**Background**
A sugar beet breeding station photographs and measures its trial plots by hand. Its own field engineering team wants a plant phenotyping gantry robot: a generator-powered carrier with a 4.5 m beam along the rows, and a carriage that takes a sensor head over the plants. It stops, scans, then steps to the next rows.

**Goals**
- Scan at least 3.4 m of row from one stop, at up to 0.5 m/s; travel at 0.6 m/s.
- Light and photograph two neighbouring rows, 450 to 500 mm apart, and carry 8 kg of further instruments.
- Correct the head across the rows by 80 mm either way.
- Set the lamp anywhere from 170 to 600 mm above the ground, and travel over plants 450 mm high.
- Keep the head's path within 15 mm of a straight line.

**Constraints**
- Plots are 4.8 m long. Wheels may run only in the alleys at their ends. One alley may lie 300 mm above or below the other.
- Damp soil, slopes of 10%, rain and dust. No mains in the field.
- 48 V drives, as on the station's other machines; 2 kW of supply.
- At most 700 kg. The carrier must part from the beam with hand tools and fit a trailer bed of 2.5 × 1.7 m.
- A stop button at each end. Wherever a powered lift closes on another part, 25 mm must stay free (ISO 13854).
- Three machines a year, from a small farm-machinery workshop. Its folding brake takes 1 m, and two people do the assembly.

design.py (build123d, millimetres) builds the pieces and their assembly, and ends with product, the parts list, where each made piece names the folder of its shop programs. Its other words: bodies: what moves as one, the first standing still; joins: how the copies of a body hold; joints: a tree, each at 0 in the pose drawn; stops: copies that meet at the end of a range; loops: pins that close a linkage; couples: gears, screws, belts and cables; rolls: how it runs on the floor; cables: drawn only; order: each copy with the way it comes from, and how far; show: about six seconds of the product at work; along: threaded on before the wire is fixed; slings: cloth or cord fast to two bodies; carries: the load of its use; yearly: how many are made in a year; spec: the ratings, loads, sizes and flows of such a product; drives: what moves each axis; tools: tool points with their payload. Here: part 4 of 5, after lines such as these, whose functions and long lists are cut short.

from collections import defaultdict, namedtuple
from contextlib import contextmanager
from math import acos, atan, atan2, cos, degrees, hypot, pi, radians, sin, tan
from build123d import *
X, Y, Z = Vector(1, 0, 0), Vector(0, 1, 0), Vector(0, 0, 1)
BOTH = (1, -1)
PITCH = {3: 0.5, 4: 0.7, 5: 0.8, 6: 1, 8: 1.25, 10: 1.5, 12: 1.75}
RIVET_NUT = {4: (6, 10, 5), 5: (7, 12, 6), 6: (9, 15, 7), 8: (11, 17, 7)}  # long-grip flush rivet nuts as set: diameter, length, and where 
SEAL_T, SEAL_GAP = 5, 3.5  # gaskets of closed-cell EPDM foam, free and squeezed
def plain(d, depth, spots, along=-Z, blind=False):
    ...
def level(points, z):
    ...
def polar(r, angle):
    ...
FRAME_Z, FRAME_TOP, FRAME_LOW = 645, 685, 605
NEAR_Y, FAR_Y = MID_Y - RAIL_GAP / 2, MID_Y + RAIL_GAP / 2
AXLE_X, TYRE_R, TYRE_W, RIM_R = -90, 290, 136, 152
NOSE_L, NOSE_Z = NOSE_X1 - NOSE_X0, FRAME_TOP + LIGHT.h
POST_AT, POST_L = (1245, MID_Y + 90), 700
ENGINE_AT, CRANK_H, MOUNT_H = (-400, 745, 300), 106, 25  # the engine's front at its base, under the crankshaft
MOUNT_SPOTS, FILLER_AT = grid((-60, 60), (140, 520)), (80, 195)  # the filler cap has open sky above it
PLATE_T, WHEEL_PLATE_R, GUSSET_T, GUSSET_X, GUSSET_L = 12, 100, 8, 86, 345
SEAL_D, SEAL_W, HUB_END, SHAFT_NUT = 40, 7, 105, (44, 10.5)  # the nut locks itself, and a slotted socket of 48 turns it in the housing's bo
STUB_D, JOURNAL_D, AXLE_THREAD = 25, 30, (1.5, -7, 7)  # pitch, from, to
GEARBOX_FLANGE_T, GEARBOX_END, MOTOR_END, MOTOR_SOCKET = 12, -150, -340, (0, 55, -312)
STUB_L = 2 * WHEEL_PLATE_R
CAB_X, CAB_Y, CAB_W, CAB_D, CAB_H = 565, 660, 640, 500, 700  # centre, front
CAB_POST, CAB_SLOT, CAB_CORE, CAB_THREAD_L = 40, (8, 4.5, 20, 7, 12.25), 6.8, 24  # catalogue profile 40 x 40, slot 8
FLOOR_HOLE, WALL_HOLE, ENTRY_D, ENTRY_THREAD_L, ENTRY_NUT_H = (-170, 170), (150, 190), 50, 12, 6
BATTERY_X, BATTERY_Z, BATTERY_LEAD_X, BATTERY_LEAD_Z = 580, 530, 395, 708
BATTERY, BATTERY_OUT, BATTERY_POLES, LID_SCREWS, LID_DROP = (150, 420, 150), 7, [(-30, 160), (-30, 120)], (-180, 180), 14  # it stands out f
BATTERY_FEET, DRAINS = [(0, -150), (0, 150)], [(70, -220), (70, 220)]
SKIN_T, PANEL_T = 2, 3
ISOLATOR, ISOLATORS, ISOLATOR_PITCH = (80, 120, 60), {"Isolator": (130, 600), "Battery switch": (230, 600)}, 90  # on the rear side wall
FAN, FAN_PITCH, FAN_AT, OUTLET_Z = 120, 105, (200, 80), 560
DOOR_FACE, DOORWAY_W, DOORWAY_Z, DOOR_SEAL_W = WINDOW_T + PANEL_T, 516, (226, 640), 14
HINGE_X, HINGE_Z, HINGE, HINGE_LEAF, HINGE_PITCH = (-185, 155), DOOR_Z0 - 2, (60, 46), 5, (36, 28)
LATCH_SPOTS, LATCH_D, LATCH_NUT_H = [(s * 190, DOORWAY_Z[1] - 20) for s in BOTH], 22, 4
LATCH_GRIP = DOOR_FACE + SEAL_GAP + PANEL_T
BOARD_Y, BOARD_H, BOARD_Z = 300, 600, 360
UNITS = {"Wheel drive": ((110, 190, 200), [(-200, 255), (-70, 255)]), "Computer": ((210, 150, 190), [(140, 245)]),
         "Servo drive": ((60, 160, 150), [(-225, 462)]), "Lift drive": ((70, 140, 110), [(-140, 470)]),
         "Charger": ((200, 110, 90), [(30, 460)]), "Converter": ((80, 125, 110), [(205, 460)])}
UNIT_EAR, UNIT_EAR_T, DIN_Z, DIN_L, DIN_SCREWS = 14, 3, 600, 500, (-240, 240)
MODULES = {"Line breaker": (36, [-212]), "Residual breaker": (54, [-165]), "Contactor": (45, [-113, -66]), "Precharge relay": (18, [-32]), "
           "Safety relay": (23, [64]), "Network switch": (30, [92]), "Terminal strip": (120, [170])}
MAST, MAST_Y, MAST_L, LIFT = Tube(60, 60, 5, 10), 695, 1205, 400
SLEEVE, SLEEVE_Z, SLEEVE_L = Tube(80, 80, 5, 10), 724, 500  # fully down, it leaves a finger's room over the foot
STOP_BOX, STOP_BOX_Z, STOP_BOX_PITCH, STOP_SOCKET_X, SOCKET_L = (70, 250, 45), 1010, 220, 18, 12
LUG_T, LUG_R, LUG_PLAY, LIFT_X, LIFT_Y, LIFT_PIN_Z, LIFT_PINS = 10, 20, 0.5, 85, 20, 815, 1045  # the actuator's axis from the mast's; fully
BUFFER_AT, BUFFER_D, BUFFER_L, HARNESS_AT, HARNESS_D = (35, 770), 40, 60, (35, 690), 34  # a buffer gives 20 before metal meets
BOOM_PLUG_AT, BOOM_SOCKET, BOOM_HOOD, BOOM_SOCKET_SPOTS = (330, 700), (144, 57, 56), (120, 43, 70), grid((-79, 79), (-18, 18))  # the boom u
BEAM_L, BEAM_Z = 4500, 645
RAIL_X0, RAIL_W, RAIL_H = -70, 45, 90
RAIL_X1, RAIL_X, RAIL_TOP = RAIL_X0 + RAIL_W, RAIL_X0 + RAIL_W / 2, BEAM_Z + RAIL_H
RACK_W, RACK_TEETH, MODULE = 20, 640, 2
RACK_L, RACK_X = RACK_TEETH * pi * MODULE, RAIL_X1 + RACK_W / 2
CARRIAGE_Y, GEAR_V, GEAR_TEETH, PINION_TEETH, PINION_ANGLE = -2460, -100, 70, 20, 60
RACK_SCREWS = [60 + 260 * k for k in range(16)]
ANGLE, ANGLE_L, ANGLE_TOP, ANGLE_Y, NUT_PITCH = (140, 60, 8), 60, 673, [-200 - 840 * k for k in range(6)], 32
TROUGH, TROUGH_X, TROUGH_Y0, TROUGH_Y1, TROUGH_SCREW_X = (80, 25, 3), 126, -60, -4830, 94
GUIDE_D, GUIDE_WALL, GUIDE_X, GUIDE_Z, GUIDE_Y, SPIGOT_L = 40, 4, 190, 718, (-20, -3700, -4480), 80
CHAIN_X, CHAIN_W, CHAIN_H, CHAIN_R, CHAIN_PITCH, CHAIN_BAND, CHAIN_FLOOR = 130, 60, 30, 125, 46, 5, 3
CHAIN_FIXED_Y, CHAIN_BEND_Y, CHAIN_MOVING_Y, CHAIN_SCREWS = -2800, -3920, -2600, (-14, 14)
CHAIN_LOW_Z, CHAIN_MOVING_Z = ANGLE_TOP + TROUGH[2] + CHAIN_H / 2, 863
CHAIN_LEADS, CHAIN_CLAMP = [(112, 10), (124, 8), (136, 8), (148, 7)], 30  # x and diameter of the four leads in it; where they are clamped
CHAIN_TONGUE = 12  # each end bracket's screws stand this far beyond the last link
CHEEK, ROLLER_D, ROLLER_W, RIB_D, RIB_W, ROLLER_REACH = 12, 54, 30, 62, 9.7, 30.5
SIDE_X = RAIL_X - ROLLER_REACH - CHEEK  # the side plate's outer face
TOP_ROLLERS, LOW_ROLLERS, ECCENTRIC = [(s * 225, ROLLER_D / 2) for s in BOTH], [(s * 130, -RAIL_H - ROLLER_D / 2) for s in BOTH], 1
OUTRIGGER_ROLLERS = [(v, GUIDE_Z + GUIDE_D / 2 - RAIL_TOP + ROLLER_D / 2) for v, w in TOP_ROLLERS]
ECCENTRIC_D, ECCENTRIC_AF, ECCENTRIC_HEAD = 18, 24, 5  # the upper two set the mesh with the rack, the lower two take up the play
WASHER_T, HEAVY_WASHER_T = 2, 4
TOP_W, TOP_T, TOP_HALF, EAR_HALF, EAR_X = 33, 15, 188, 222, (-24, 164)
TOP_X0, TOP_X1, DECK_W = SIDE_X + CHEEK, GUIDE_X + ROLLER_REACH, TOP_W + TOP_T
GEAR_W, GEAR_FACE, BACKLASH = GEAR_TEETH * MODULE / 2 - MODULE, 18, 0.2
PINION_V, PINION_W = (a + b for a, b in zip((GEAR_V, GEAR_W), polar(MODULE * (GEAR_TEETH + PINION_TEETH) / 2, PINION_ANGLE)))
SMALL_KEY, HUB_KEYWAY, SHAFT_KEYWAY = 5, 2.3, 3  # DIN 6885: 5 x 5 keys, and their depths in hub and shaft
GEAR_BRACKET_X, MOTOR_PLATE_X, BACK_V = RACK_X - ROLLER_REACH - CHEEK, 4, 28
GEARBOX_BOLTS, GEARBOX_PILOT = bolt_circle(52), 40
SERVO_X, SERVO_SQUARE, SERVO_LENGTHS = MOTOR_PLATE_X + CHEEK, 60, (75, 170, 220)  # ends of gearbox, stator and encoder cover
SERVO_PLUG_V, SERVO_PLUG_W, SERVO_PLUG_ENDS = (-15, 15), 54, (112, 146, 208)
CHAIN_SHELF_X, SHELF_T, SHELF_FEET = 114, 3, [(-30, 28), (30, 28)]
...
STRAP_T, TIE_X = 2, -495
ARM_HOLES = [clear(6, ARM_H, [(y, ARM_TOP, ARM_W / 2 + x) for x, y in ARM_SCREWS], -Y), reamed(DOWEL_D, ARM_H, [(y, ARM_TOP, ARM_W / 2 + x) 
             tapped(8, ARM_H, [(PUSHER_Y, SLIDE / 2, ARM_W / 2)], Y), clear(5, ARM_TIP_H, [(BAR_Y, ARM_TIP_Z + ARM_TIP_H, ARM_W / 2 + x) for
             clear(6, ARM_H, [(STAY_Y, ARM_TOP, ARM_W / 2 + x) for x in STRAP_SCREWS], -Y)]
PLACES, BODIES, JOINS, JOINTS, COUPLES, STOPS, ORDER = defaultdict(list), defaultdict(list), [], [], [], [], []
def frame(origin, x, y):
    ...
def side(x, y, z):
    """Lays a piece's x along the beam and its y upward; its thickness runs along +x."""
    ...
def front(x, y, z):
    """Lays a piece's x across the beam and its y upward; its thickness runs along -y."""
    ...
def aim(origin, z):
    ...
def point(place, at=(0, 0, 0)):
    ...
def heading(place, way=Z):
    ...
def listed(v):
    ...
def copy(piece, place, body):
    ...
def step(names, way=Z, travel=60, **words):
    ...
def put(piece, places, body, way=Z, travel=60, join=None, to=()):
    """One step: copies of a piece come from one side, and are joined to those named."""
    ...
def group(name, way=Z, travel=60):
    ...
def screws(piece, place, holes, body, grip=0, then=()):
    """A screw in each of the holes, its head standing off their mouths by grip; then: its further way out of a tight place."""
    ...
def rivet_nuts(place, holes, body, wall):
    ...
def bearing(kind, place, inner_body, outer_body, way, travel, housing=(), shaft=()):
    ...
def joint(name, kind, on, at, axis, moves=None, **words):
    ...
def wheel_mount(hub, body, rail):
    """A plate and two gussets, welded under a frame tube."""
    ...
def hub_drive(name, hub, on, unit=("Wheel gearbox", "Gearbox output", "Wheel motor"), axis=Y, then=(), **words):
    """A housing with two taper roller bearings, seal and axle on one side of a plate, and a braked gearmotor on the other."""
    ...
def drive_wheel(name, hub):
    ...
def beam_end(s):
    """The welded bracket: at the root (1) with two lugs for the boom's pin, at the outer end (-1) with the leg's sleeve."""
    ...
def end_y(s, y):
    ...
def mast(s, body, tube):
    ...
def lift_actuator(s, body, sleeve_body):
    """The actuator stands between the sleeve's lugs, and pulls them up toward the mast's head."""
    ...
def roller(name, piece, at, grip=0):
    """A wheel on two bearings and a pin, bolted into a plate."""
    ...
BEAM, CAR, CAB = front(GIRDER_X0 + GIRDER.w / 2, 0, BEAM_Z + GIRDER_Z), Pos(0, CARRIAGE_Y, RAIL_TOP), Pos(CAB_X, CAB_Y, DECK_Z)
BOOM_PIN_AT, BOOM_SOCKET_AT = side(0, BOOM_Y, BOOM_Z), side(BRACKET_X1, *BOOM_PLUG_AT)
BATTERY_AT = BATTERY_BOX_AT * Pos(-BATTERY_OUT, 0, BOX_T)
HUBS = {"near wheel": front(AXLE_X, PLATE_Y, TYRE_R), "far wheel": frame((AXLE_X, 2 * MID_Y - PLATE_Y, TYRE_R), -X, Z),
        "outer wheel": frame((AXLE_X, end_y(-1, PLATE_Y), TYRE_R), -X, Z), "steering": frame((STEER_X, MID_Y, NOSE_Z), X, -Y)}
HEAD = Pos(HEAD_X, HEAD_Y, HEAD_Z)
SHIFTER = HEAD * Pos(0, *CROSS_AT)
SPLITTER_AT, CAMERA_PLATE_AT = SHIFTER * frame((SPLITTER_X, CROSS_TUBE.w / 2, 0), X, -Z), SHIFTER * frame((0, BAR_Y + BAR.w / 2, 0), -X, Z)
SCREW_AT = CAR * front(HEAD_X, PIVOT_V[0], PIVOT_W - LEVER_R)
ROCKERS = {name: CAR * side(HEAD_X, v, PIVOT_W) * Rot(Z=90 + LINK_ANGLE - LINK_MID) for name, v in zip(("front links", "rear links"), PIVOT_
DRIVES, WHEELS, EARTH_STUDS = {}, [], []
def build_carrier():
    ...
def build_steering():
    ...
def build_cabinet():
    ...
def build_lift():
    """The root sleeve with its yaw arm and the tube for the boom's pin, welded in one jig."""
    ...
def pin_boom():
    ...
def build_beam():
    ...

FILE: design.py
def build_carriage():
    side_at = CAR * frame((SIDE_X + CHEEK, 0, 0), -Y, Z)
    plate_1 = put("Side plate", side_at, "carriage")
    put("Link bush", [CAR * aim((SIDE_X, v, w), -X) for v, w in PIVOT_SPOTS], "carriage", -X, 14, "press", plate_1)
    put("Eccentric", [CAR * frame((SIDE_X, v - ECCENTRIC, w), Y, -Z) for v, w in TOP_ROLLERS + LOW_ROLLERS], "carriage", -X, 14)
    for k, (v, w) in enumerate(TOP_ROLLERS + LOW_ROLLERS):
        roller(f"rail roller {k + 1}", "Rail roller", CAR * side(RAIL_X, v, w), ECCENTRIC_HEAD)
    build_height_screw(side_at)
    put("Sensor plate", CAR * side(SIDE_X - SENSOR_PLATE_T, 0, 0), "carriage", -X, 30)
    screws("Hexagon bolt M6x16", side_at, SIDE_PLATE_HOLES[5], "carriage", SENSOR_PLATE_T)
    put("Proximity switch", [CAR * aim((RAIL_X0 - 6.5, v, w), -X) for v, w in SENSORS], "carriage", -X, 35)
    put("Sensor nut", [CAR * aim((SIDE_X - SENSOR_PLATE_T, v, w), -X) for v, w in SENSORS], "carriage", -X, 35)
    case, tilt = (CAR * frame((SIDE_X, *at), -Y, Z) for at in (CASE_AT, TILT_AT))
    put("Tilt sensor", tilt, "carriage", -X, 40)
    screws("Cap screw M5x16", tilt, plain(5, 0, [(s * TILT_PITCH / 2, 0, 6) for s in BOTH]), "carriage")
    with group("board case", -X, 40):
        put("Board case", case, "carriage")
        put("Board post", [case * Pos(x, y, CASE_FLOOR) for x, y in PCB_SPOTS], "carriage", -X, 40)
        for piece, holes in zip(("Cable gland", "Sensor gland", "Case vent"), CASE_HOLES[3:]):
            put(piece, [case * aim(spot, -holes.along) for spot in holes.spots], "carriage", -heading(case, holes.along), 12)
    put("Sealing washer", [case * Pos(*spot) for spot in CASE_HOLES[2].spots], "carriage", -X, 40)
    screws("Button screw M5x20", case, CASE_HOLES[2], "carriage", 1)
    put("Head board", case * Pos(Z=CASE_FLOOR + PCB_POST), "carriage", -X, 30)
    screws("Cap screw M3x6", case, CASE_HOLES[1], "carriage", PCB_POST + PCB_T)
    put("Case gasket", case * Pos(Z=CASE[2]), "carriage", -X, 10)
    put("Case lid", case * Pos(Z=CASE[2] + CASE_SEAL_GAP), "carriage", -X, 10)
    screws("Button screw M4x12", case, CASE_HOLES[0], "carriage", LID_T + CASE_SEAL_GAP)

def build_carriage_drive():
    top_at, outrigger_at = CAR * Pos(Z=TOP_W), CAR * side(TOP_X1, 0, 0)
    bracket_at, motor_at, gusset_at = CAR * side(GEAR_BRACKET_X, 0, 0), CAR * side(MOTOR_PLATE_X, 0, 0), CAR * front(0, BACK_V + CHEEK, 0)
    with group("drive deck", Z, 120):
        put("Top plate", top_at, "carriage")
        with group("gear bracket", Z, 50):
            put("Gear bracket", bracket_at, "carriage")
            wheel = roller("gear wheel", "Gear wheel", CAR * side(RACK_X, GEAR_V, GEAR_W) * Rot(Z=-90))
        screws("Cap screw M6x25", bracket_at, GEAR_BRACKET_HOLES[2], "carriage", TOP_T)
        servo = CAR * side(SERVO_X, PINION_V, PINION_W)
        turn = Rot(Z=PINION_ANGLE + 180 + 180 / PINION_TEETH + (PINION_ANGLE + 90) * GEAR_TEETH / PINION_TEETH)
        with group("servo", X, 260):
            put("Motor plate", motor_at, "carriage")
            unit = step([copy("Servo gearbox", servo, "carriage"), copy("Servo shaft", servo * turn, "pinion"), copy("Servo motor", servo, "carriage"), copy("Servo cover", servo, "carriage")], X, 45)
            screws("Cap screw M5x20", servo, plain(5, 0, level(GEARBOX_BOLTS, 0), Z), "carriage", CHEEK)
            pinion_at = CAR * side(RACK_X, PINION_V, PINION_W) * turn
            pinion = put("Pinion", pinion_at, "pinion", -X, 20)
            put("Pinion washer", pinion_at * Pos(Z=-GEAR_FACE / 2 - WASHER_T), "pinion", -X, 5)
            screws("Button screw M5x12", pinion_at, plain(5, 0, [(0, 0, -GEAR_FACE / 2)], Z), "pinion", WASHER_T)
        screws("Cap screw M6x25", motor_at, MOTOR_PLATE_HOLES[3], "carriage", TOP_T)
        put("Drive gusset", gusset_at, "carriage", Y, 200)
        screws("Cap screw M6x25", gusset_at, BACK_PLATE_HOLES[1], "carriage", TOP_T)
        screws("Cap screw M6x25", motor_at, MOTOR_PLATE_HOLES[4], "carriage", CHEEK)
        with group("chain shelf", -Y, 110):
            shelf = put("Chain shelf", shelf_at := CAR * frame((CHAIN_SHELF_X, -EAR_HALF, DECK_W), Y, -X), "carriage")
            for holes in SHELF_HOLES:
                rivet_nuts(shelf_at, holes, "carriage", shelf)
        screws("Cap screw M5x30", top_at, TOP_PLATE_HOLES[1]._replace(along=Z), "carriage", TOP_T)
    screws("Cap screw M6x25", top_at, TOP_PLATE_HOLES[2], "carriage", CHEEK)
    with group("outrigger", X, 70):
        put("Outrigger plate", outrigger_at, "carriage")
        for k, (v, w) in enumerate(OUTRIGGER_ROLLERS):
            roller(f"tube roller {k + 1}", "Plain roller", CAR * frame((GUIDE_X, v, w), -Y, Z))
    screws("Cap screw M6x25", top_at, TOP_PLATE_HOLES[3], "carriage", CHEEK)
    DRIVES["carriage"] = unit[:2]
    stroke = [BUFFER_L + EAR_HALF - BEAM_L - CARRIAGE_Y, -BUFFER_L - EAR_HALF - CARRIAGE_Y]
    joint("carriage", "slide", "beam", point(CAR, (RAIL_X, 0, 0)), Y, range=stroke)
    STOPS.extend({"joint": "carriage", "at": at, "between": ["Top plate-1", buffer]} for at, buffer in zip(stroke, ("Buffer-2", "Buffer-1")))
    COUPLES.extend({"follows": f"rail roller {k}", "drive": "carriage", "friction": True, "between": [f"Rail roller-{k}", "Rail-1"]} for k in range(1, 5))
    joint("pinion", "hinge", "carriage", pinion_at.position, X)
    COUPLES.append({"follows": "gear wheel", "drive": "carriage", "ratio": -360 / (pi * MODULE * GEAR_TEETH), "between": [wheel, "Rack-1"]})
    COUPLES.append({"follows": "pinion", "drive": "gear wheel", "ratio": -GEAR_TEETH / PINION_TEETH, "between": [*pinion, wheel]})


def build_height_screw(side_at):
    yokes = [CAR * front(HEAD_X, PIVOT_V[0] + YOKE_GAP / 2 + YOKE_T, PIVOT_W), CAR * frame((HEAD_X, PIVOT_V[0] - YOKE_GAP / 2 - YOKE_T, PIVOT_W), -X, Z)]
    hanger_at, wheel_at = CAR * side(HEAD_X + YOKE_HALF, 0, 0), SCREW_AT * Pos(Z=PIVOT_V[0] - HANDWHEEL_V)
    with group("height screw", -Z, 100):
        yoke = put("Yoke", yokes[0], "carriage")
        put("Screw bush", yokes[0] * Pos(0, -LEVER_R, YOKE_T), "carriage", -Y, 20, "press", yoke)
        put("Nut rod", [SCREW_AT * Pos(s * ROD_X, 0, -ROD_L / 2) for s in BOTH], "carriage", -Y, 12)
        bearing(51102, SCREW_AT * Pos(Z=-THRUST_Z), "handwheel", "carriage", -Y, 120)
        screw, nut = step([copy("Lead screw", SCREW_AT, "handwheel"), copy("Lead nut", SCREW_AT * Pos(Z=-NUT_OFFSET), "nut")], -Y, 135)
        bearing(51102, SCREW_AT * frame((0, 0, THRUST_Z), X, -Y), "handwheel", "carriage", -Y, 260)
        with group("front yoke", -Y, 260):
            yoke = put("Yoke", yokes[1], "carriage")
            put("Screw bush", yokes[1] * Pos(0, -LEVER_R, YOKE_T), "carriage", Y, 20, "press", yoke)
        hanger = put("Hanger plate", hanger_at, "carriage", X, 20)
        screws("Countersunk screw M8x30", hanger_at, HANGER_HOLES[1], "carriage")
        put("Link bush", [CAR * aim((HEAD_X + HANGER_HALF, v, w), X) for v, w in PIVOT_SPOTS], "carriage", X, 14, "press", hanger)
        put("Handwheel", wheel_at, "handwheel", -Y, 30)
        put("Set screw M5x8", wheel_at * aim((13, 0, -6), X), "handwheel", X, 12)
    screws("Countersunk screw M8x30", side_at, SIDE_PLATE_HOLES[1], "carriage")
    at = ROCKERS["front links"]
    levers = put("Fork lever", [at * Pos(Z=s * LEVER_X - LINK_T / 2) for s in BOTH], "front links", heading(at, X), 85)
    shaft = put("Lever shaft", at, "front links", X, 270)
    for s, lever in zip(BOTH, levers):
        put("Lever pin", at * aim((LINK_R, 0, s * LEVER_X), -X), "front links", heading(at, X), 35, "press", [lever, *shaft])
    put("Rocker spacer", ROCKERS["rear links"] * Pos(Z=-SPACER_L / 2), "carriage", -Z, 50)
    put("Rocker shaft", ROCKERS["rear links"], "rear links", X, 270)
    swing = degrees(atan(NUT_TRAVEL / LEVER_R))
    travel, angles = [-NUT_TRAVEL - NUT_OFFSET, NUT_TRAVEL - NUT_OFFSET], [LINK_MID - LINK_ANGLE - swing, LINK_MID - LINK_ANGLE + swing]
    # The height is set with the boom at rest on its wheel
    joint("handwheel", "hinge", "carriage", SCREW_AT.position, -Y, range=[t * 360 / LEAD for t in travel], after={"boom": 0}, holds_by=[screw, nut])
    joint("nut", "slide", "carriage", point(SCREW_AT, (0, 0, -NUT_OFFSET)), Y, range=travel)
    for name, at in ROCKERS.items():
        joint(name, "hinge", "carriage", at.position, X, range=angles)
    joint("head", "hinge", "front links", HEAD.position, -X, range=angles)
    COUPLES.append({"follows": "nut", "drive": "handwheel", "ratio": LEAD / 360, "between": [nut, screw], "unit": True})


def build_head():
    tube_at, slide_at, bar_at = SHIFTER * side(-CROSS_HALF, 0, 0), SHIFTER * side(-SLIDE_HALF, 0, 0), SHIFTER * side(-BAR_L / 2, BAR_Y, BAR_Z)
    pusher_x, fork_at, stay_at = ARM_X - PUSHER_PINS, SHIFTER * side(STAY_X - STAY_BLOCK_T / 2, 0, 0), SHIFTER * side(-STAY_L / 2, STAY_Y, STAY_Z)
    with group("head frame", -Z, 120):
        tube = put("Cross tube", tube_at, "head")
        plates = [put("Head plate", HEAD * side(s * (HANGER_HALF - STRUT_PROUD - CHEEK / 2) - CHEEK / 2, 0, 0), "head", s * X, 125, "weld", tube)[0] for s in BOTH]
        struts = put("Head strut", [HEAD * side(-STRUT_L / 2, y, z) for y, z in HEAD_PIVOTS], "head", X, STRUT_L, "weld", plates)
        put("Pusher lug", SHIFTER * Pos(pusher_x, CROSS_TUBE.w / 2, SLIDE / 2), "head", Y, 30, "weld", tube)
        put("Stay lug", SHIFTER * Pos(STAY_X, 0, CROSS_TUBE.h / 2), "head", Y, 80, "weld", tube)
        for s in BOTH:
            for (y, z), strut in zip(HEAD_PIVOTS, struts):
                put("Link bush", HEAD * aim((s * HANGER_HALF, y, z), s * X), "head", s * X, 14, "press", [strut])
            put("Guide block", SHIFTER * frame((s * CROSS_HALF, 0, 0), -s * Y, Z), "head", s * X, 55)
            # The black levers lock the slide for transport; left tight, they only run the actuator into its current limit
            put("Clamp lever", SHIFTER * frame((s * (CROSS_HALF + BLOCK_L / 2), 0, SLIDE / 2 + 25.3), -Y, X), "head", Z, 28)
        put("Boss washer", [tube_at * aim(spot, -X) for spot in CROSS_TUBE_HOLES[0].spots], "head", -Y, 10)
        screws("Cap screw M5x20", tube_at, CROSS_TUBE_HOLES[0], "head", BOSS_OUT[0][2])
        step([copy("Splitter", SPLITTER_AT, "head"), copy("Splitter plug", SPLITTER_AT * aim((SPLITTER_PORTS[0], -SPLITTER[1] / 2 - 10, SPLITTER[2] / 2), -Y), "head")], Y, 30)
        screws("Cap screw M4x20", tube_at, CROSS_TUBE_HOLES[1], "head", SPLITTER[2])
        put("Stay block", fork_at, "head", -Z, 20)
        screws("Cap screw M5x60", fork_at, STAY_BLOCK_HOLES[0], "head")
        slide = put("Cross slide", slide_at, "cross shift", -X, 850)
        for s, end in zip(BOTH, SLIDE_HOLES[:0:-1]):
            put("Slide end", SHIFTER * frame((s * SLIDE_HALF, 0, 0), s * Y, Z), "cross shift", s * X, 10)
            screws("Button screw M6x16", slide_at, end, "cross shift", SLIDE_END[2])
        arms = [SHIFTER * side(s * ARM_X - ARM_W / 2, 0, 0) for s in BOTH]
        for at in arms:
            arm = put("Bar arm", at, "cross shift", Z, 20)
            put("Arm dowel", [at * aim(spot, -Y) for spot in ARM_HOLES[1].spots], "cross shift", Z, DOWEL_L + 2, "press", arm + slide)
        screws("Cap screw M6x35", slide_at, SLIDE_HOLES[0], "cross shift", ARM_H)
        put("Stay bar", stay_at, "cross shift", Y, 40)
        screws("Cap screw M6x35", stay_at, STAY_HOLES[0], "cross shift", ARM_H)
        pusher = SHIFTER * frame((pusher_x, PUSHER_Y, (SLIDE - EYE_T) / 2), Y, Z)
        DRIVES["cross shift"] = step([copy("Cross actuator", pusher, "head"), copy("Cross rod", pusher, "cross shift")], -Z, 90)
        for z, body in ((0, "head"), (PUSHER_PINS, "cross shift")):
            screws("Cap screw M8x25", pusher, plain(8, 0, [(0, -EYE_T / 2, z)], Y), body)
        with group("light bar", -Z, 90):
            bar = put("Light bar", bar_at, "cross shift")
            for holes in BAR_HOLES:
                rivet_nuts(bar_at, holes, "cross shift", bar)
            for s in BOTH:
                put("Bar cap", SHIFTER * frame((s * BAR_L / 2, BAR_Y, BAR_Z), s * Y, Z), "cross shift", s * X, 20, "press", bar)
            put("Lamp strip", SHIFTER * frame((0, BAR_Y, BAR_TOP - BAR.h), Y, X), "cross shift", -Z, 15)
            screws("Button screw M4x16", bar_at, BAR_HOLES[2], "cross shift", LAMP[2])
            put("Camera plate", CAMERA_PLATE_AT, "cross shift", Y, 15)
            screws("Cap screw M5x20", bar_at, BAR_HOLES[3], "cross shift", CAMERA_PLATE_T)
            put("Camera", CAMERA_PLATE_AT * Pos(0, CAMERA_Z, CAMERA_PLATE_T), "cross shift", Y, 15)
            screws("Cap screw M4x12", CAMERA_PLATE_AT, CAMERA_PLATE_HOLES[0], "cross shift")
            put("Nut M6", [bar_at * aim(spot, Y) for spot in BAR_HOLES[1].spots], "cross shift", Z, 10)
            screws("Hexagon bolt M6x25", bar_at, BAR_HOLES[1], "cross shift", STUD_GAP)
            JOINS.append([*step([copy("Cable tie", bar_at * Pos(Z=BAR_L / 2 + TIE_X), "cross shift")], in_place="tied"), *bar, "tie"])
            put("Bar strap", [SHIFTER * frame((s * ARM_X, 0, 0), Y, -X) for s in BOTH], "cross shift", Z, 50)
        screws("Cap screw M5x25", bar_at, BAR_HOLES[0], "cross shift", STRAP_T + ARM_TIP_H)
        for name, at in ROCKERS.items():
            put("Tie shaft", at * Pos(*polar(LINK_L, LINK_TURN)), name, X, 270)
    for name, at in ROCKERS.items():
        put("Link key", [at * Pos(SHAFT_D / 2 - SHAFT_KEYWAY, 0, s * (SHAFT_HALF - LINK_T / 2)) for s in BOTH], name, heading(at, X), 8)
        for s in BOTH:
            put("Link", at * Pos(Z=s * (SHAFT_HALF - LINK_T / 2) - LINK_T / 2), name, s * X, 14)
            for k, eye in enumerate(((0, 0), polar(LINK_L, LINK_TURN))):
                end, red = point(at, (*eye, s * SHAFT_HALF)), s < 0 and (k == 0 or name == "rear links")  # the red levers clamp the set height, and release it for the handwheel
                washer, screw, t = ("Clamp cup", "Release lever", CUP_OUT[0][2]) if red else ("Link washer", "Hexagon bolt M6x16", WASHER_T)
                put(washer, aim(end, s * X), name, s * X, 5)
                put(screw, frame(end + s * X * t, -Z, s * Y), name, s * X, 18)
    joint("cross shift", "slide", "head", SHIFTER.position, X, range=[-SHIFT, SHIFT])


def build_outer_leg():
    hub, stub_at = HUBS["outer wheel"], side(AXLE_X - STUB_L / 2, end_y(-1, NEAR_Y), FRAME_Z)
    with group("outer leg", -Z, 1300):
        stub = put("Leg stub", stub_at, "leg")
        wheel_mount(hub, "leg", stub)
        mast(-1, "leg", stub)
        put("Frame cap", stub_at * frame((0, 0, 0), X, -Y), "leg", -X, 20, "press", stub)
        put("Frame cap", stub_at * Pos(Z=STUB_L), "leg", X, 20, "press", stub)
        DRIVES["outer wheel"] = hub_drive("outer wheel", hub, "leg")
        WHEELS.append(drive_wheel("outer wheel", hub))
    DRIVES["leg"] = lift_actuator(-1, "leg", "beam")
    joint("leg", "slide", "beam", (AXLE_X, end_y(-1, MAST_Y), SLEEVE_Z + SLEEVE_L / 2), -Z, range=[0, LIFT])


def build_robot():
    build_carrier()
    build_steering()
    build_cabinet()
    build_lift()
    with group("boom", -Y, 300):
        build_beam()
        build_carriage_drive()
        for s in BOTH:
            beam_end(s)
        build_outer_leg()
    pin_boom()
    put("Energy chain", side(CHAIN_X, 0, 0), "beam", -Y, 2400)
    for y, z, body in ((CHAIN_FIXED_Y, CHAIN_LOW_Z, "beam"), (CHAIN_MOVING_Y, CHAIN_MOVING_Z, "carriage")):
        screws("Button screw M5x16", Pos(CHAIN_X, y + CHAIN_TONGUE, z - CHAIN_H / 2), plain(5, 0, [(x, 0, CHAIN_FLOOR) for x in CHAIN_SCREWS]), body, then=[60 * Z, 200 * X])
    put("Lock nut M5", [aim((CHAIN_X + x, CHAIN_FIXED_Y + CHAIN_TONGUE, ANGLE_TOP), -Z) for x in CHAIN_SCREWS], "beam", -Z, 20)
    JOINTS.sort(key=lambda j: ("carrier", "door", "steering", "lift", "beam", "leg", "carriage", "front links", "head").index(j["on"]))


def copies(piece, shape):
    return [place * shape for place in PLACES[piece]]


build_robot()

GREEN, GREY, DARK, BLUE, RED = "#1f8a62 paint", "#b9bbb4 paint", "#3d4046 paint", "#3f68a8 paint", "#b3222c plastic"
STEEL, SHAFT_STEEL, ALLOY, SHEET_ALLOY, PROFILE = "mild steel S235", "steel C45", "aluminium 6061-T6", "aluminium 5052-H32", "aluminium 6063-T6"
ACETAL, STAINLESS, TURNING, STRONG_STEEL = "acetal (POM)", "stainless steel 304", "free-cutting steel 11SMnPb30", "structural steel S355"
MADE = {
    (STEEL, GREEN): ["Frame rail", "Cross member", "Deck bearer", "Nose tube", "Nose plate", "Beacon post", "Wheel plate", "Gusset", "Leg stub", "Guard hoop", "Guard tie", "Engine tray", "Mast foot", "Mast head",
                     "Fork crown", "Fork cheek", "Sleeve", "Lift lug", "Lug block", "End plate", "Bracket back", "Bracket slope", "Bracket floor", "Low cheek", "High cheek",
                     "Yaw arm", "Yaw sleeve", "Pivot cheek", "Leg cheek", "Boom lug"],
    (STEEL, DARK): ["Stand bar", "Stand leg", "Battery box", "Battery box end", "Battery lid"],
    (STEEL, "#63686e paint"): ["Long guide", "Short guide"],
    (STEEL, "zinc steel"): ["Limit flag"],
    (STRONG_STEEL, GREEN): ["Mast", "Hub housing", "Pivot tube"],
    (STRONG_STEEL, DARK): ["Yaw post"],
    ("alloy steel 42CrMo4", "zinc steel"): ["Hub axle", "Roller pin", "Boom pin"],
    (SHAFT_STEEL, "zinc steel"): ["Castor axle", "Tie shaft", "Lever shaft", "Rocker shaft", "Gear wheel", "Pinion"],
    (TURNING, "zinc steel"): ["Hub spacer", "Mast spacer", "Castor spacer", "Race spacer", "Eccentric", "Guide spigot", "Clamp cup"],
    (STRONG_STEEL, "zinc steel"): ["Link", "Fork lever"],
    (STAINLESS, "stainless steel"): ["Bar strap", "Chain shelf"],
    ("phosphor bronze", "bronze"): ["Slide pad"],
    (SHEET_ALLOY, DARK): ["Deck"],
    (SHEET_ALLOY, GREY): ["Cabinet shell", "Cabinet roof"],
    (SHEET_ALLOY, "#6f716e paint"): ["Cabinet skirt"],
    (SHEET_ALLOY, "aluminium"): ["Mounting plate", "Door frame", "Case lid", "Slide end"],
    (PROFILE, "aluminium"): ["Beam", "Rack bed", "Trough", "Trough angle", "Light bar"],
    (ALLOY, "aluminium"): ["Side plate", "Top plate", "Outrigger plate", "Gear bracket", "Motor plate", "Drive gusset", "Sensor plate", "Board case", "Hanger plate", "Yoke", "Guide post",
                           "Head plate", "Cross tube", "Pusher lug", "Cross slide", "Bar arm", "Boss washer", "Beam flange", "Head strut", "Rocker spacer", "Stay bar", "Stay lug"],
    (ALLOY, DARK): ["Camera plate"],
    (ACETAL, "white plastic"): ["Rail roller", "Plain roller", "Guide block", "Stay block"],
    ("foam", "black rubber"): ["Wall gasket", "Door gasket", "Lid seal", "Case gasket", "Skirt strip"],
    ("acrylic", "clear"): ["Door window"],
    ("FR4", "green plastic"): ["Head board"],
}
STANDARDS = {"Cap screw": "ISO4762", "Button screw": "ISO7380", "Countersunk screw": "ISO10642", "Hexagon bolt": "ISO4017", "Set screw": "ISO4026", "Nut": "ISO4032", "Lock nut": "ISO7040"}


def thread(d, start, end, male=False, pitch=None):
    return {"male": male, "d": d, "pitch": pitch or PITCH[d], "from": list(start), "to": list(end)}


def inserts(d, spots, depth):
    return [thread(d, (x, y, 0), (x, y, depth)) for x, y in spots]


def bought(name, finish, material=None, grams=None, threads=None):
    return {"bought": name, "finish": finish, **{k: v for k, v in (("material", material), ("grams", grams), ("threads", threads)) if v}}


PLANNED = {"Sensor plate": {"threads": [thread(12, (v, w, 0), (v, w, SENSOR_PLATE_T), pitch=1) for v, w in SENSORS]}}
GENSET = "petrol generator set 230 V 2.5 kVA, 4 kW four-stroke engine with recoil starter"
WHEEL_DRIVE = "geared brushless motor 48 V 500 W 3000 rpm, 128:1, hollow output 25, spring brake 0.8 N m, Hall encoder"
STEERING_DRIVE = "geared brushless motor 48 V 250 W 3000 rpm, 256:1, hollow output 25, spring brake, absolute encoder"
SERVO = "servo gearmotor 48 V 400 W 3000 rpm, planetary gearbox 10:1, holding brake, absolute encoder"
LIFTER = "linear actuator 48 V 150 W, 4 kN, stroke 400, 645 between pins when shut, self-locking screw, end switches, Hall counter"
PUSHER = "ball-screw linear actuator 24 V 70 W, 450 N, 100 mm/s, stroke 200, end switches, position feedback"
LEAD_SET = "lead screw Tr18x2 with machined ends and bronze trunnion nut"
TORQUE_HINGE = "offset torque hinge 60 x 46, 3 N m, with a stop at 100 degrees, tapped M5"
LATCH = "quarter-turn latch M22 for a square key, sealed, with friction spring and cam"
BOOM_PLUG = "heavy-duty modular connector, size 24B, IP65, keyed: socket housing and hood with multi-cable glands"
BOUGHT = {
    "Engine": bought(GENSET, "aluminium", "aluminium A380", 11500, inserts(8, MOUNT_SPOTS[::2], 14)),
    "Fan cover": bought(GENSET, "#8c2335 paint", STEEL, 1500),
    "Fuel tank": bought(GENSET, "white paint", STEEL, 3200),
    "Air cleaner": bought(GENSET, "black plastic", "PP", 700),
    "Muffler": bought(GENSET, "blackened steel", STEEL, 1300),
    "Alternator": bought(GENSET, "black paint", STEEL, 17000, inserts(8, MOUNT_SPOTS[1::2], 14)),
    "Engine mount": bought("rubber mount 40 x 25, M8 stud and insert", "black rubber", "rubber NR", 70, [thread(8, (0, 0, 0), (0, 0, 11)), thread(8, (0, 0, MOUNT_H), (0, 0, MOUNT_H + 10), True)]),
    "Lug tyre": bought("wheel 5.00-12 with lug tyre, 4 x M12 on PCD 100", "#2b2d2e rubber", "rubber NR", 8500),
    "Drive rim": bought("wheel 5.00-12 with lug tyre, 4 x M12 on PCD 100", "#1d6b52 paint", STEEL, 5500),
    "Ribbed tyre": bought("wheel 5.00-8 with ribbed tyre, hub for 6205 bearings", "#2b2d2e rubber", "rubber NR", 4200),
    "Castor rim": bought("wheel 5.00-8 with ribbed tyre, hub for 6205 bearings", "#1d6b52 paint", STEEL, 3000),
    "Wheel gearbox": bought(WHEEL_DRIVE, DARK, STEEL, 5500),
    "Wheel motor": bought(WHEEL_DRIVE, BLUE, "aluminium A380", 4200),
    "Gearbox output": bought(WHEEL_DRIVE, "steel", SHAFT_STEEL, 600),
    "Steering gearbox": bought(STEERING_DRIVE, GREEN, STEEL, 5500),
    "Steering motor": bought(STEERING_DRIVE, BLUE, "aluminium A380", 3800),
    "Steering output": bought(STEERING_DRIVE, "steel", SHAFT_STEEL, 600),
    "Bearing 30206 inner": bought("taper roller bearing 30206, 30 x 62 x 17.25", "steel", "bearing steel 100Cr6", 150),
    "Bearing 30206 outer": bought("taper roller bearing 30206, 30 x 62 x 17.25", "steel", "bearing steel 100Cr6", 80),
    **{f"Bearing {size} {ring}": {"bought": f"BEARING {size}"} for size in (6205, 6001) for ring in ("inner", "outer")},
    "Shaft seal": bought("radial shaft seal 40 x 62 x 7", "black rubber", "rubber NBR", 18),
    "Shaft nut": bought("self-locking shaft nut GUK M30 x 1.5 with nylon ring", "steel", SHAFT_STEEL, 55, [thread(JOURNAL_D, (0, 0, 0), (0, 0, SHAFT_NUT[1]), pitch=AXLE_THREAD[0])]),
    **{f"Bearing 51102 {ring}": bought("thrust ball bearing 51102, 15 x 28 x 9", "steel", "bearing steel 100Cr6", grams) for ring, grams in (("inner", 14), ("outer", 9))},
    "Axle key": bought("parallel key DIN 6885 A 8 x 7 x 45", "steel", SHAFT_STEEL),
    "Link key": bought("parallel key DIN 6885 B 5 x 5 x 10", "steel", SHAFT_STEEL),
    "Lever pin": bought("slotted spring pin ISO 8752, 5 x 32", "blackened steel", "spring steel"),
    "Arm dowel": {"bought": "ISO2338 6x30"},
    **{f"Rivet nut M{m}": bought(f"knurled flush-head rivet nut M{m}, long grip, for walls of {neck - 4} to {neck - 1.5}", "zinc steel", STEEL, None, [thread(m, (0, 0, -neck), (0, 0, -length))])
       for m, (d, length, neck) in RIVET_NUT.items()},
    "Frame cap": bought("tube plug 80 x 80", "#1f8a62 plastic", "HDPE"),
    "Mast cap": bought("tube plug 60 x 60", "black plastic", "HDPE"),
    "Stand foot": bought("rubber foot for tube 34 x 3", "black rubber", "rubber EPDM"),
    "Guard plug": bought("rubber plug for tube 30 x 2", "black rubber", "rubber EPDM"),
    "Guide plug": bought("rubber plug for tube 40 x 4", "black rubber", "rubber EPDM"),
    **{name: bought(f"enclosed two-pole isolator switch {rating}", "light grey plastic", "PC V0", grams, inserts(5, [(0, s * ISOLATOR_PITCH / 2) for s in BOTH], 10))
       for name, rating, grams in zip(ISOLATORS, ("230 V 25 A", "48 V DC 100 A"), (300, 450))},
    "Beacon": bought("warning beacon 24 V 3 W on a tube plug", "#f08a12 plastic", "PC", 250),
    "Battery": bought("LiFePO4 battery 48 V 30 Ah with handle, protection board, thermistor and 80 A fuse", "black plastic", "ABS V0", 14000, inserts(6, BATTERY_FEET, 12)),
    **{name: bought(text, finish, ALLOY, grams) for name, text, finish, grams in (
        ("Wheel drive", "twin brushless motor drive 48 V 2 x 30 A with brake outputs and safe torque off", "#b4bfa6 paint", 2400),
        ("Computer", "fanless motion computer 24 V 40 W with CAN, RS-485 and Ethernet", "#34363f paint", 2800),
        ("Servo drive", "servo drive 48 V 12 A, 30 A peak, with brake output and safe torque off", "#b4bfa6 paint", 900),
        ("Lift drive", "twin actuator drive 48 V 2 x 8 A, synchronised", "#b4bfa6 paint", 600),
        ("Charger", "battery charger 230 V to 54 V 2 kW", "aluminium", 2100),
        ("Converter", "DC converter 48 V to 24 V 240 W", "aluminium", 1000))},
    "DIN rail": bought("top-hat rail EN 60715 35 x 7.5", "zinc steel", "galvanised steel DX51D"),
    **{name: bought(text, finish, "PC V0", grams) for name, text, finish, grams in (
        ("Line breaker", "two-pole circuit breaker 230 V 16 A", "light grey plastic", 150), ("Residual breaker", "residual-current breaker 230 V 16 A 30 mA", "light grey plastic", 250),
        ("Contactor", "two-pole safety contactor 48 V DC 125 A with mirror contact, coil 24 V", "dark grey plastic", 550), ("Precharge relay", "precharge relay 48 V with a 47 ohm resistor, coil 24 V", "dark grey plastic", 120),
        ("Branch fuses", "four-way fuse block 58 V DC with 0 V bar: 50, 50, 25 and 16 A", "light grey plastic", 300), ("Safety relay", "two-channel safety relay 24 V with instant and delayed contacts", "yellow plastic", 200),
        ("Network switch", "five-port network switch 24 V 12 W with power over Ethernet", "dark grey plastic", 250), ("Terminal strip", "terminal strip with fuses and earth terminals", "light grey plastic", 600))},
    "Filter fan": bought("filter fan 120 mm 24 V 4 W, IP54", "black plastic", "ABS V0", 250),
    "Outlet filter": bought("outlet filter 120 mm, IP54", "black plastic", "ABS V0", 120),
    "Cabinet post": bought("aluminium profile 40 x 40, slot 8, anodised, cut to 700, ends tapped M8", "aluminium", PROFILE, None, [thread(8, (0, 0, z), (0, 0, abs(z - CAB_THREAD_L))) for z in (0, CAB_H)]),
    "Post nut": bought("earthing slot nut 8, M5, with teeth that cut the anodising", "zinc steel", STEEL, None, [thread(5, (0, 0, -1), (0, 0, 0.5 - CAB_SLOT[4]))]),
    "Door latch": bought(LATCH, "black plastic", "PA6-GF30", None, [thread(LATCH_D, (0, 0, 0), (0, 0, 0.2 - LATCH_GRIP), True, 1.5)]),
    "Latch spindle": bought(LATCH, "black plastic", "PA6-GF30"),
    "Latch cam": bought(LATCH, "zinc steel", STEEL),
    "Latch nut": bought("lock nut M22 x 1.5", "black plastic", "PA6", None, [thread(LATCH_D, (0, 0, 0), (0, 0, LATCH_NUT_H), pitch=1.5)]),
    **{name: bought(TORQUE_HINGE, "zinc steel", "zinc", None, [thread(5, (s * HINGE_PITCH[0] / 2, y, z), (s * HINGE_PITCH[0] / 2, y, z + deep)) for s in BOTH]) for name, y, z, deep in (
        ("Door hinge", -HINGE_PITCH[1] / 2, -HINGE_LEAF - DOOR_FACE - SEAL_GAP, 10), ("Hinge leaf", HINGE_PITCH[1] / 2, -HINGE_LEAF, HINGE_LEAF))},
    "Boom socket": bought(BOOM_PLUG, DARK, "aluminium A380", 600),
    "Boom plug": bought(BOOM_PLUG, DARK, "aluminium A380", 500),
    "Pivot bush": bought("sintered bronze flanged bush 25 x 32 x 32", "bronze", "sintered bronze"),
    "Pin washer": bought("washer ISO 7094, 11 x 34 x 3", "zinc steel", STEEL),
    "Cable entry": bought("split cable gland M50 x 1.5 with multi-hole strain-relief inserts", "black plastic", "PC V0", 60, [thread(ENTRY_D, (0, 0, 0), (0, 0, -ENTRY_THREAD_L), True, 1.5)]),
    "Entry nut": bought("gland lock nut M50 x 1.5", "black plastic", "PA6", None, [thread(ENTRY_D, (0, 0, 0), (0, 0, ENTRY_NUT_H), pitch=1.5)]),
    "Harness bush": bought("ribbed cable bush 34, bore 30", "black plastic", "PA6"),
    "Beacon bush": bought("ribbed cable bush 16, bore 12", "black plastic", "PA6"),
    "Battery grommet": bought("grommet 20 for a 4 mm wall", "black rubber", "rubber EPDM"),
    "Bar cap": bought("tube plug 45 x 45", "light grey plastic", "HDPE"),
    "Splitter": bought("M12 splitter box with its plug, 24 V 4 A", "light grey plastic", "PBT-GF30", 90),
    "Splitter plug": bought("M12 splitter box with its plug, 24 V 4 A", RED, "PBT-GF30", 20),
    "Stop box": bought("emergency stop station with reset button, two channels, 24 V", "dark grey plastic", "PC", 350),
    "Stop button": bought("emergency stop station with reset button, two channels, 24 V", RED, "PC", 30),
    "Lift actuator": bought(LIFTER, BLUE, ALLOY, 5200),
    "Lift rod": bought(LIFTER, "stainless steel", STAINLESS, 1300),
    "Lift shim": bought("shim ring DIN 988, 12 x 18 x 0.5", "steel", STEEL),
    "Rack": bought("rack module 2, 20 x 20, a matched set of four lengths of 1005, hardened and ground, tapped M6", "steel", SHAFT_STEEL, None, inserts(6, [(x, 0) for x in RACK_SCREWS], 12)),
    "Rail": bought("aluminium profile 45 x 90, slot 10, heavy, anodised, cut to 4498", "aluminium", PROFILE, 18900),
    "Slot nut": bought("double slot nut 10, 2 x M8", "zinc steel", STEEL, None, [thread(8, (0, s * NUT_PITCH / 2, -1), (0, s * NUT_PITCH / 2, -12)) for s in BOTH]),
    "Flag nut": bought("slot nut 10, M6", "zinc steel", STEEL, None, [thread(6, (0, 0, -1), (0, 0, -12))]),
    "Hole plug": bought("ribbed hole plug 15", "light grey plastic", "HDPE"),
    "Buffer": bought("rubber buffer 40 x 60, M8 stud", "black rubber", "rubber NR", 100, [thread(8, (0, 0, 0), (0, 0, -10), True)]),
    "Energy chain": bought("harnessed energy chain 60 x 30, radius 125, pivoting moving bracket, with servo, encoder, 24 V and network leads", "#23262b plastic", "PA6-GF30", 3600),
    "Servo gearbox": bought(SERVO, "aluminium", STEEL, 1000, inserts(5, GEARBOX_BOLTS, 10)),
    "Servo shaft": bought(SERVO, "steel", SHAFT_STEEL, 130, [thread(5, (0, 0, RACK_X - GEAR_FACE / 2 - SERVO_X + 0.5), (0, 0, RACK_X + GEAR_FACE / 2 - SERVO_X - 4))]),
    "Servo motor": bought(SERVO, "#8d9094 paint", ALLOY, 1200),
    "Servo cover": bought(SERVO, "black plastic", ALLOY, 600),
    "Race washer": bought("washer 6.4 x 16 x 1.6", "zinc steel", STEEL),
    "Pinion washer": bought("washer 5.3 x 20 x 2", "zinc steel", STEEL),

    "Link washer": bought("washer 6.4 x 24 x 2", "zinc steel", STEEL),
    "Heavy washer": bought("washer DIN 6340, 8.4 x 23 x 4", "zinc steel", SHAFT_STEEL),
    "Link bush": bought("sintered bronze flanged bush 16 x 20 x 12", "bronze", "sintered bronze"),
    "Screw bush": bought("flanged plain bush 15 x 17 x 17", "bronze", "sintered bronze"),
    "Nut rod": bought("hardened and ground guide rod 8 h6 x 120", "steel", "hardened shaft steel"),
    "Lead screw": bought(LEAD_SET, "steel", SHAFT_STEEL, 520),
    "Lead nut": bought(LEAD_SET, "bronze", "phosphor bronze", 290),
    "Handwheel": bought("spoked handwheel 90, bore 12, M5 set screw", "black plastic", "bakelite", 130, [thread(5, (6, 0, -6), (14, 0, -6))]),
    "Release lever": bought("adjustable clamp lever 63, M6 x 16, red", RED, "zinc", 70, [thread(6, (0, 0, 0), (0, 0, -16), True)]),
    "Clamp lever": bought("adjustable clamp lever 45, M8 x 25, black", "black plastic", "zinc", 55, [thread(8, (0, 0, 0), (0, 0, -25), True)]),
    "Proximity switch": bought("inductive proximity switch M12 x 1, 24 V, 4 mm", "nickel", "brass C360", 25, [thread(12, (0, 0, 0), (0, 0, SENSOR_L - 8), True, 1)]),
    "Sensor nut": {"bought": "ISO4035 M12x1"},
    "Tilt sensor": bought("two-axis tilt sensor 24 V, RS-485", "aluminium", ALLOY, 160),
    "Cable gland": {"bought": "GLAND M16", "finish": RED},
    "Case vent": bought("pressure vent M12 x 1.5 with membrane, IP68", "black plastic", "PA6", None, [thread(12, (0, 0, 0), (0, 0, -8), True, 1.5)]),
    "Sealing washer": bought("bonded sealing washer 5.7 x 10 x 1", "zinc steel", STEEL),
    "Sensor gland": {"bought": "GLAND M16", "finish": "black plastic"},  # its four-hole insert is drawn as one bore
    "Board post": bought("hexagon spacer M3 x 6, male and female", "brass", "brass C360", None, [thread(3, (0, 0, 0), (0, 0, -4), True), thread(3, (0, 0, PCB_POST), (0, 0, 1))]),
    "Camera": bought("colour camera 2048 x 2048, IP67, Ethernet with power, 4 W, 3.5 mm C-mount lens", "#2f3236 paint", ALLOY, 260, inserts(4, CAMERA_SCREWS, 8)),
    "Cross actuator": bought(PUSHER, "aluminium", ALLOY, 780),
    "Cross rod": bought(PUSHER, "stainless steel", STAINLESS, 130),
    "Lamp strip": bought("sealed LED strip light 24 V 20 W, 120 degree beam, IP67, aluminium back", "white plastic", ALLOY, 240),
    "Cable tie": bought("cable tie 5 x 200", "black plastic", "PA6", 1),
    **{name: {"bought": f"{STANDARDS[kind]} {size}", "finish": "zinc steel"} for name in PLACES for kind, _, size in [name.rpartition(" ")] if kind in STANDARDS},
}


# ================================================================ cables; outside the cabinet they are tied down every 300 mm, and the ties are left out
BLACK, PALE, ORANGE, LEAF, EARTH = "black rubber", "#d5d5cd plastic", "#e2531f plastic", "#2f9461 plastic", "#9bbd2a plastic"


def lead(d, finish, *runs, bend=None):
    """A cable through corners that are rounded to five diameters, or to the given bend, where there is room; each run is a body and the corners that it carries."""
    corners, through = [(body, Vector(at)) for body, spots in runs for at in spots], []
    for k, (body, at) in enumerate(corners):
        legs = [at - corners[k - 1][1]] * (k > 0) + ([corners[k + 1][1] - at] if k + 1 < len(corners) else [])
        ways = [leg.normalized() for leg in legs]
        turn = radians(ways[0].get_angle(ways[-1]))
        room = min(leg.length * (0.98 if n in (0, len(corners) - 1) else 0.49) for leg, n in zip(legs, (k - 1, k + 1)))
        back = min((bend or 5 * d) * tan(turn / 2), room)
        through += [[body, [round(a, 1) for a in at + way * s * back], listed(way)] for way, s in list(zip(ways, (-1, 1)))[:1 + (back > 2)]]
    return {"d": d, "finish": finish, "through": through}


def socket(name, x=0, k=0, n=0):
    """The place of a plug on the k-th such unit in the cabinet, or of a lower (0) or upper (1) terminal on the n-th such rail module."""
    if name in ISOLATORS:
        return point(CAB, (-CAB_W / 2 - SKIN_T, ISOLATORS[name][0] + x, ISOLATORS[name][1] + 14 * k - 7))
    if name in MODULES:
        return point(CAB, (MODULES[name][1][n] + x, BOARD_Y - 50, DIN_Z + (32 if k else -32)))
    (w, h, d), spots = UNITS[name]
    return point(CAB, (spots[k][0] + x, BOARD_Y - d - 10, spots[k][1] - h / 2 + 18))


def to_front(at, y):
    """From a plug to the free room behind the door; the isolators' leads first come in through the wall."""
    way = [at, at + 48 * X] if at.X < CAB_X - CAB_W / 2 else [at]
    return way + [Vector(way[-1].X, y, at.Z)]


def ring(k, count, r):
    """Where the k-th cable lies in a grommet; the last one takes the middle."""
    return polar(r * (k < count), 360 * k / count)


def cabinet_wire(d, a, b, y):
    return lead(d, BLACK, ("carrier", to_front(a, y) + to_front(b, y)[::-1]))


def through_floor(k, d, end, *spots, finish=BLACK):
    a, b = ring(k, 7, 14)
    x, y, z = point(CAB, (FLOOR_HOLE[0] + a, FLOOR_HOLE[1] + b, 0))
    return lead(d, finish, ("carrier", [*to_front(end, 690 + 3 * k), (x, 690 + 3 * k, z + 70 + 4 * k), (x, y, z + 70 + 4 * k), (x, y, spots[0][2]), *spots]))


def through_wall(k, d, finish, end, body, *spots):
    """Out of the cabinet, and in a hanging loop down to the boom's root, which rises with the lift."""
    a, b = ring(k, 8, 15)
    x, y, z = point(CAB, (-CAB_W / 2, WALL_HOLE[0] + a, WALL_HOLE[1] + b))
    inside = [*to_front(end, 715), (x + 50, 715, z + 90), (x + 50, y, z), (x - 80 - 3 * k, y, z), (x - 80 - 3 * k, 670, z - 10)]
    return lead(d, finish, ("carrier", inside), (body, spots))


def to_boom(k, d, finish, end):
    """From the cabinet into the hood of the boom's plug."""
    a, b = ring(k, 6, 13)
    x, y, z = point(BOOM_SOCKET_AT, (BOOM_HOOD[0] / 2, b, BOOM_SOCKET[2] + BOOM_HOOD[2] / 2 + a))
    return through_wall(k, d, finish, end, "beam", (x, 590, z), (x, y, z))


def in_chain(k, finish, end):
    (x, d), (a, b) = CHAIN_LEADS[k], ring(k, 4, 13)
    low, start = ANGLE_TOP + TROUGH[2] + d / 2 + 1, point(BOOM_SOCKET_AT, (-BOOM_SOCKET[0] / 2, b, 32 + a))
    way = [start, start - 90 * Y, (x, 40, low), (x, TROUGH_Y0, low), (x, CHAIN_FIXED_Y + 170, low), (x, CHAIN_FIXED_Y + 70, CHAIN_LOW_Z), (x, CHAIN_FIXED_Y - CHAIN_CLAMP, CHAIN_LOW_Z)]
    return to_boom(k, d, finish, end), lead(d, finish, ("beam", way))


def in_beam(k, d, end, *runs):
    """From the boom's socket through the box to the outer end."""
    (x, z), start = (a + b for a, b in zip(HARNESS_AT, polar(9, 120 * k))), point(BOOM_SOCKET_AT, (20 * (k - 4), BOOM_SOCKET[1] / 2, 32))
    way = [start, (start.X, start.Y, 820), (x, start.Y - 60, 820), (x, 130, z), (x, end_y(-1, 130), z), (x, end_y(-1, 480), 830)]
    return to_boom(k, d, BLACK, end), lead(d, BLACK, ("beam", way), *runs)


def earth_wire(x, y, stud, *spots):
    return lead(5, EARTH, ("carrier", [*to_front(socket("Terminal strip", x, 1), y), *spots, stud]))


def from_chain(k):
    return Vector(CHAIN_LEADS[k][0], CHAIN_MOVING_Y - CHAIN_CLAMP, CHAIN_MOVING_Z)


def on_carriage(*spots):
    return [point(CAR, spot) for spot in spots]


def into_case(gland):
    """Down through a gland, to the plug under it on the board."""
    return [(*gland[:2], gland[2] + 50), (*gland[:2], CASE_AT[1] + PLUG_ROW)]


def on_head(*spots):
    return [point(SHIFTER, spot) for spot in spots]


MOTOR_PLUGS = {name: point(hub, MOTOR_SOCKET) for name, hub in HUBS.items()}
SERVO_PLUGS = [(SERVO_X + SERVO_PLUG_ENDS[0], PINION_V + v, PINION_W + SERVO_PLUG_W) for v in SERVO_PLUG_V]
GLANDS = [(SIDE_X - GLAND_Z, CASE_AT[0] - x, CASE_AT[1] + CASE[1] / 2) for x in GLAND_X]
SENSOR_GLAND = Vector(SIDE_X - GLAND_Z, CASE_AT[0] - CASE[0] / 2, CASE_AT[1])
SENSOR_PLUGS = [(RAIL_X0 - 6.5 - SENSOR_L, v, w) for v, w in SENSORS] + [(SIDE_X - TILT[2] - 10, *TILT_AT)]
PORTS, PORT_Y, PORT_Z = [SPLITTER_X + x for x in SPLITTER_PORTS], (CROSS_TUBE.w + SPLITTER[2]) / 2, SPLITTER[1] / 2 + 10
CAMERA_PLUG = point(CAMERA_PLATE_AT, (CAMERA[0] / 2 + SOCKET_L, CAMERA_Z, CAMERA_PLATE_T + CAMERA[2] / 2))
LAMP_INLET, PUSHER_INLET = (LAMP_LEAD_X, BAR_Y + LAMP[0] / 2, BAR_TOP - BAR.h - LAMP[2] / 2), (ARM_X - PUSHER_PINS + 60, PUSHER_Y, (SLIDE - EYE_T) / 2 - 18)
LIFT_PLUG, STOP_PLUG = (AXLE_X + LIFT_X, MAST_Y + LIFT_Y - 31 - SOCKET_L, LIFT_PIN_Z + 58), (AXLE_X - SLEEVE.w / 2 - 25, MAST_Y - STOP_SOCKET_X, STOP_BOX_Z - 100 - SOCKET_L)
FRAME_STUD, DECK_STUD, SKIRT_STUD, SHELL_STUD, ROOF_STUD = EARTH_STUDS

# Supply rails
#   230 V, 11 A: generator with its neutral earthed, 3 x 2.5 mm2, isolator, line and residual-current breakers, charger (2 kW).
#   Earth, 6 mm2: from the terminal strip's rail to a stud each on frame, deck, skirt, shell and roof. Toothed slot nuts earth the posts, and the hinges the door's frame.
#   48 V, 80 A fuse: 30 Ah battery, 2 x 16 mm2, battery switch, terminal strip, which the charger feeds too (2 x 10 mm2); past the contactors, by a 10 A fuse, to the converter.
#   48 V to the drives, 124 A peak: 2 x 16 mm2 through two contactors in series, the second closing after the precharge, to the branch fuses. From there two single cores to each drive:
#   50 A and 10 mm2 to each wheel drive, 25 A and 4 mm2 to the servo drive, 16 A and 4 mm2 to the lift drive.
#   24 V, 10 A: converter, terminal strip; computer 1.7 A, safety relay, network switch with power for the camera, fan, beacon, and through the safety relay 4 A to the head board.
# Motors, brakes and encoders; all seven leads to the boom pass its plug
#   Near and far wheel (13 A, 26 A peak): wheel drive 1. Outer wheel and steering: wheel drive 2. Each cable is 3 x 4 mm2, with a pair for the brake and the encoder's cores.
#   Carriage servo (10 A, 25 A peak) and its brake: servo drive, by the orange cable through the energy chain; its encoder by the green one.
#   Both lift actuators (4 A), their Hall counters and end switches: lift drive. The outer end's cables run inside the beam.
#   Cross actuator (2.7 A, limited to 3 A; its bridge loses 0.5 W), its feedback, and the lamp (0.8 A): head board, by one pale loop to the splitter on the head.
# Sensors and stop circuit
#   Two limit switches, home switch and tilt sensor: head board, and on by RS-485 to the computer. Camera: network switch, by the other pale loop.
#   Both stop buttons: two channels to the safety relay. It cuts the head's 24 V at once, and the drives ramp down. After 0.7 s it takes the wheel and servo drives' torque off
#   and drops both contactors, whose mirror contacts it checks at each reset. Ramp and spring brakes give 100 N m a wheel; the carrier would tip at 160.
CABLES = [
    through_floor(3, 11, socket("Isolator", -8), (250, 850, 560), (-100, ENGINE_AT[1] + 470, 510), (ENGINE_AT[0] + 60, ENGINE_AT[1] + 470, 510)),
    *(through_floor(k, 8, socket("Battery switch", x), (BATTERY_LEAD_X + dx, 740, BATTERY_LEAD_Z), (BATTERY_LEAD_X + dx, 590, BATTERY_LEAD_Z), point(BATTERY_AT, (*pole, BATTERY[2] + 12)))
      for k, x, dx, pole in zip((4, 5), (-7, 7), (-4.2, 4.2), BATTERY_POLES)),
    *(through_floor(k, 10, socket("Wheel drive", x), (200, MOTOR_PLUGS[name].Y, z), MOTOR_PLUGS[name] + (z - MOTOR_PLUGS[name].Z) * Z, MOTOR_PLUGS[name])
      for k, x, z, name in ((2, -28, 480, "near wheel"), (7, -15, 580, "far wheel"))),
    through_floor(1, 10, socket("Wheel drive", -13, 1), (1000, 1030, 715), (1090, 1030, MOTOR_PLUGS["steering"].Z), MOTOR_PLUGS["steering"] - 115 * Y, MOTOR_PLUGS["steering"]),
    through_floor(0, 6, socket("Terminal strip", 2), (930, 1020, 705), (990, 1040, 650), (POST_AT[0] - 120, POST_AT[1], 650), (*POST_AT, 650), (*POST_AT, NOSE_Z + PLATE_T + POST_L - 25)),
    through_floor(6, 5, socket("Terminal strip", 54), (FRAME_STUD.X - 130, FRAME_STUD.Y, FRAME_STUD.Z - 2), FRAME_STUD - 5 * X, finish=EARTH),
    earth_wire(46, 712, DECK_STUD - 5 * Y, (DECK_STUD.X, 712, DECK_STUD.Z + 2)),
    earth_wire(54, SHELL_STUD.Y, SHELL_STUD + 5 * Z, SHELL_STUD + 230 * Z - 2 * X),
    earth_wire(38, 740, SKIRT_STUD - 5 * Z, SKIRT_STUD + (0, 4, -50)),
    earth_wire(30, 860, ROOF_STUD + 5 * Y, (ROOF_STUD.X, 850, ROOF_STUD.Z - 4)),
    *(cabinet_wire(d, socket(*a), socket(*b), y) for d, a, b, y in (
        (7, ("Isolator", 8, 1), ("Line breaker", 0, 1), 750), (7, ("Line breaker",), ("Residual breaker", 15, 1), 865), (7, ("Residual breaker",), ("Charger", -40), 780),
        (7, ("Charger", 30), ("Terminal strip", -34), 790), (7, ("Charger", 45), ("Terminal strip", -25), 800),
        (8, ("Battery switch", -7, 1), ("Terminal strip", -54), 815), (8, ("Battery switch", 7, 1), ("Terminal strip", -44), 830),
        (8, ("Terminal strip", -54, 1), ("Contactor", -5, 1), 860), (8, ("Terminal strip", -44, 1), ("Contactor", 10, 1), 845),
        (8, ("Contactor", -5), ("Contactor", -5, 1, 1), 865), (8, ("Contactor", 10), ("Contactor", 10, 1, 1), 865),
        (8, ("Contactor", -5, 0, 1), ("Branch fuses", -20, 1), 865), (8, ("Contactor", 10, 0, 1), ("Branch fuses", 20, 1), 865),
        (4, ("Contactor", 18), ("Precharge relay", -4), 872), (4, ("Precharge relay", -4, 1), ("Branch fuses", 0, 1), 875),
        (7, ("Branch fuses", -32), ("Wheel drive", 0), 705), (7, ("Branch fuses", -23), ("Wheel drive", 9), 705),
        (7, ("Branch fuses", -14), ("Wheel drive", 0, 1), 705), (7, ("Branch fuses", -5), ("Wheel drive", 9, 1), 705),
        (5, ("Branch fuses", 5), ("Servo drive", 1), 750), (5, ("Branch fuses", 14), ("Servo drive", 7), 750),
        (5, ("Branch fuses", 23), ("Lift drive", 6), 780), (5, ("Branch fuses", 32), ("Lift drive", 13), 780),
        (6, ("Terminal strip", -10), ("Converter", -15), 790), (6, ("Converter", 15), ("Terminal strip", 40), 790), (5, ("Terminal strip", 14), ("Computer", 50), 720),
        (4, ("Terminal strip", -30, 1), ("Safety relay", 8, 1), 845), (4, ("Terminal strip", -20, 1), ("Network switch", 0, 1), 875),
        (4, ("Safety relay", -8, 1), ("Contactor", -17, 1), 835), (4, ("Safety relay", -3, 1), ("Contactor", -17, 1, 1), 828), (4, ("Safety relay", 2, 1), ("Precharge relay", 4, 1), 852),
        (4, ("Safety relay", -9), ("Wheel drive", 18), 698), (4, ("Safety relay", -9), ("Wheel drive", 18, 1), 698), (4, ("Safety relay", -9), ("Servo drive", 13), 740),
        (5, ("Network switch", 8), ("Computer", -30), 720), (5, ("Computer", -60), ("Wheel drive", 34, 1), 720), (5, ("Wheel drive", -35, 1), ("Wheel drive", 26), 720),
        (5, ("Wheel drive", 34), ("Lift drive", -22), 725), (5, ("Lift drive", 22), ("Servo drive", 18), 770))),
    lead(4, BLACK, ("carrier", [*to_front(socket("Terminal strip", 26), 710), *to_front(point(CAB, (FAN_AT[0], SEAL_GAP - 2, FAN_AT[1])), 710)[::-1]])),
    *in_chain(0, ORANGE, socket("Servo drive", -16)), *in_chain(1, LEAF, socket("Servo drive", -6)),
    *in_chain(2, PALE, socket("Safety relay", 8)), *in_chain(3, PALE, socket("Network switch", -8)),
    *in_beam(4, 10, socket("Wheel drive", -25, 1), ("leg", [(AXLE_X + 130, MOTOR_PLUGS["outer wheel"].Y + 90, 1000), (AXLE_X, MOTOR_PLUGS["outer wheel"].Y, 800), MOTOR_PLUGS["outer wheel"]])),
    *in_beam(5, 8, socket("Lift drive", -13), ("beam", [(LIFT_PLUG[0], end_y(-1, 600), LIFT_PLUG[2]), (LIFT_PLUG[0], end_y(-1, LIFT_PLUG[1]), LIFT_PLUG[2])])),
    *in_beam(6, 6, socket("Safety relay", -4), ("beam", [(STOP_PLUG[0], end_y(-1, 580), 830), *((STOP_PLUG[0], end_y(-1, MAST_Y) - STOP_SOCKET_X, z) for z in (830, STOP_PLUG[2]))])),
    through_wall(7, 8, BLACK, socket("Lift drive", -3), "lift", (150, 600, 735), (110, 530, 830), (LIFT_PLUG[0], 590, LIFT_PLUG[2]), LIFT_PLUG),
    through_wall(8, 6, BLACK, socket("Safety relay", 2), "lift", (135, 600, 735), (105, 540, 815), (STOP_PLUG[0], 575, 830), (*STOP_PLUG[:2], 830), STOP_PLUG),
    lead(10, ORANGE, ("carriage", [from_chain(0), from_chain(0) + 62 * Y, *on_carriage((30, -108, 150), (35, SERVO_PLUGS[0][1], SERVO_PLUGS[0][2]), SERVO_PLUGS[0])])),
    lead(8, LEAF, ("carriage", [from_chain(1), from_chain(1) + 70 * Y, *on_carriage((60, -100, 122), (28, -100, 208), (40, SERVO_PLUGS[1][1], 214), (90, *SERVO_PLUGS[1][1:]), SERVO_PLUGS[1])])),
    lead(8, PALE, ("carriage", [from_chain(2), from_chain(2) + 60 * Y, *on_carriage((95, -105, 205), (75, -5, 195), (80, 70, 95), (-50, 100, 95), *into_case(GLANDS[0]))])),
    lead(7, PALE, ("carriage", [from_chain(3), from_chain(3) + 66 * Y, *on_carriage((105, -105, 212), (85, 0, 200), (90, 70, 120), (-70, 60, 130), (-200, 45, 100), (-345, 40, -80))]),
         ("head", on_head((-240, 48, 205), (-195, 55, 70), (-170, -50, 50), (-130, -60, -30))), ("cross shift", [CAMERA_PLUG + (-230, 20, -40), CAMERA_PLUG - 110 * X, CAMERA_PLUG]), bend=150),
    lead(7, PALE, ("carriage", on_carriage(*into_case(GLANDS[1])[::-1], (-200, 80, 105), (-350, 45, -85))),
         ("head", on_head((-225, PORT_Y, 180), (PORTS[0], PORT_Y, 125), (PORTS[0], PORT_Y, PORT_Z + 48))), bend=150),
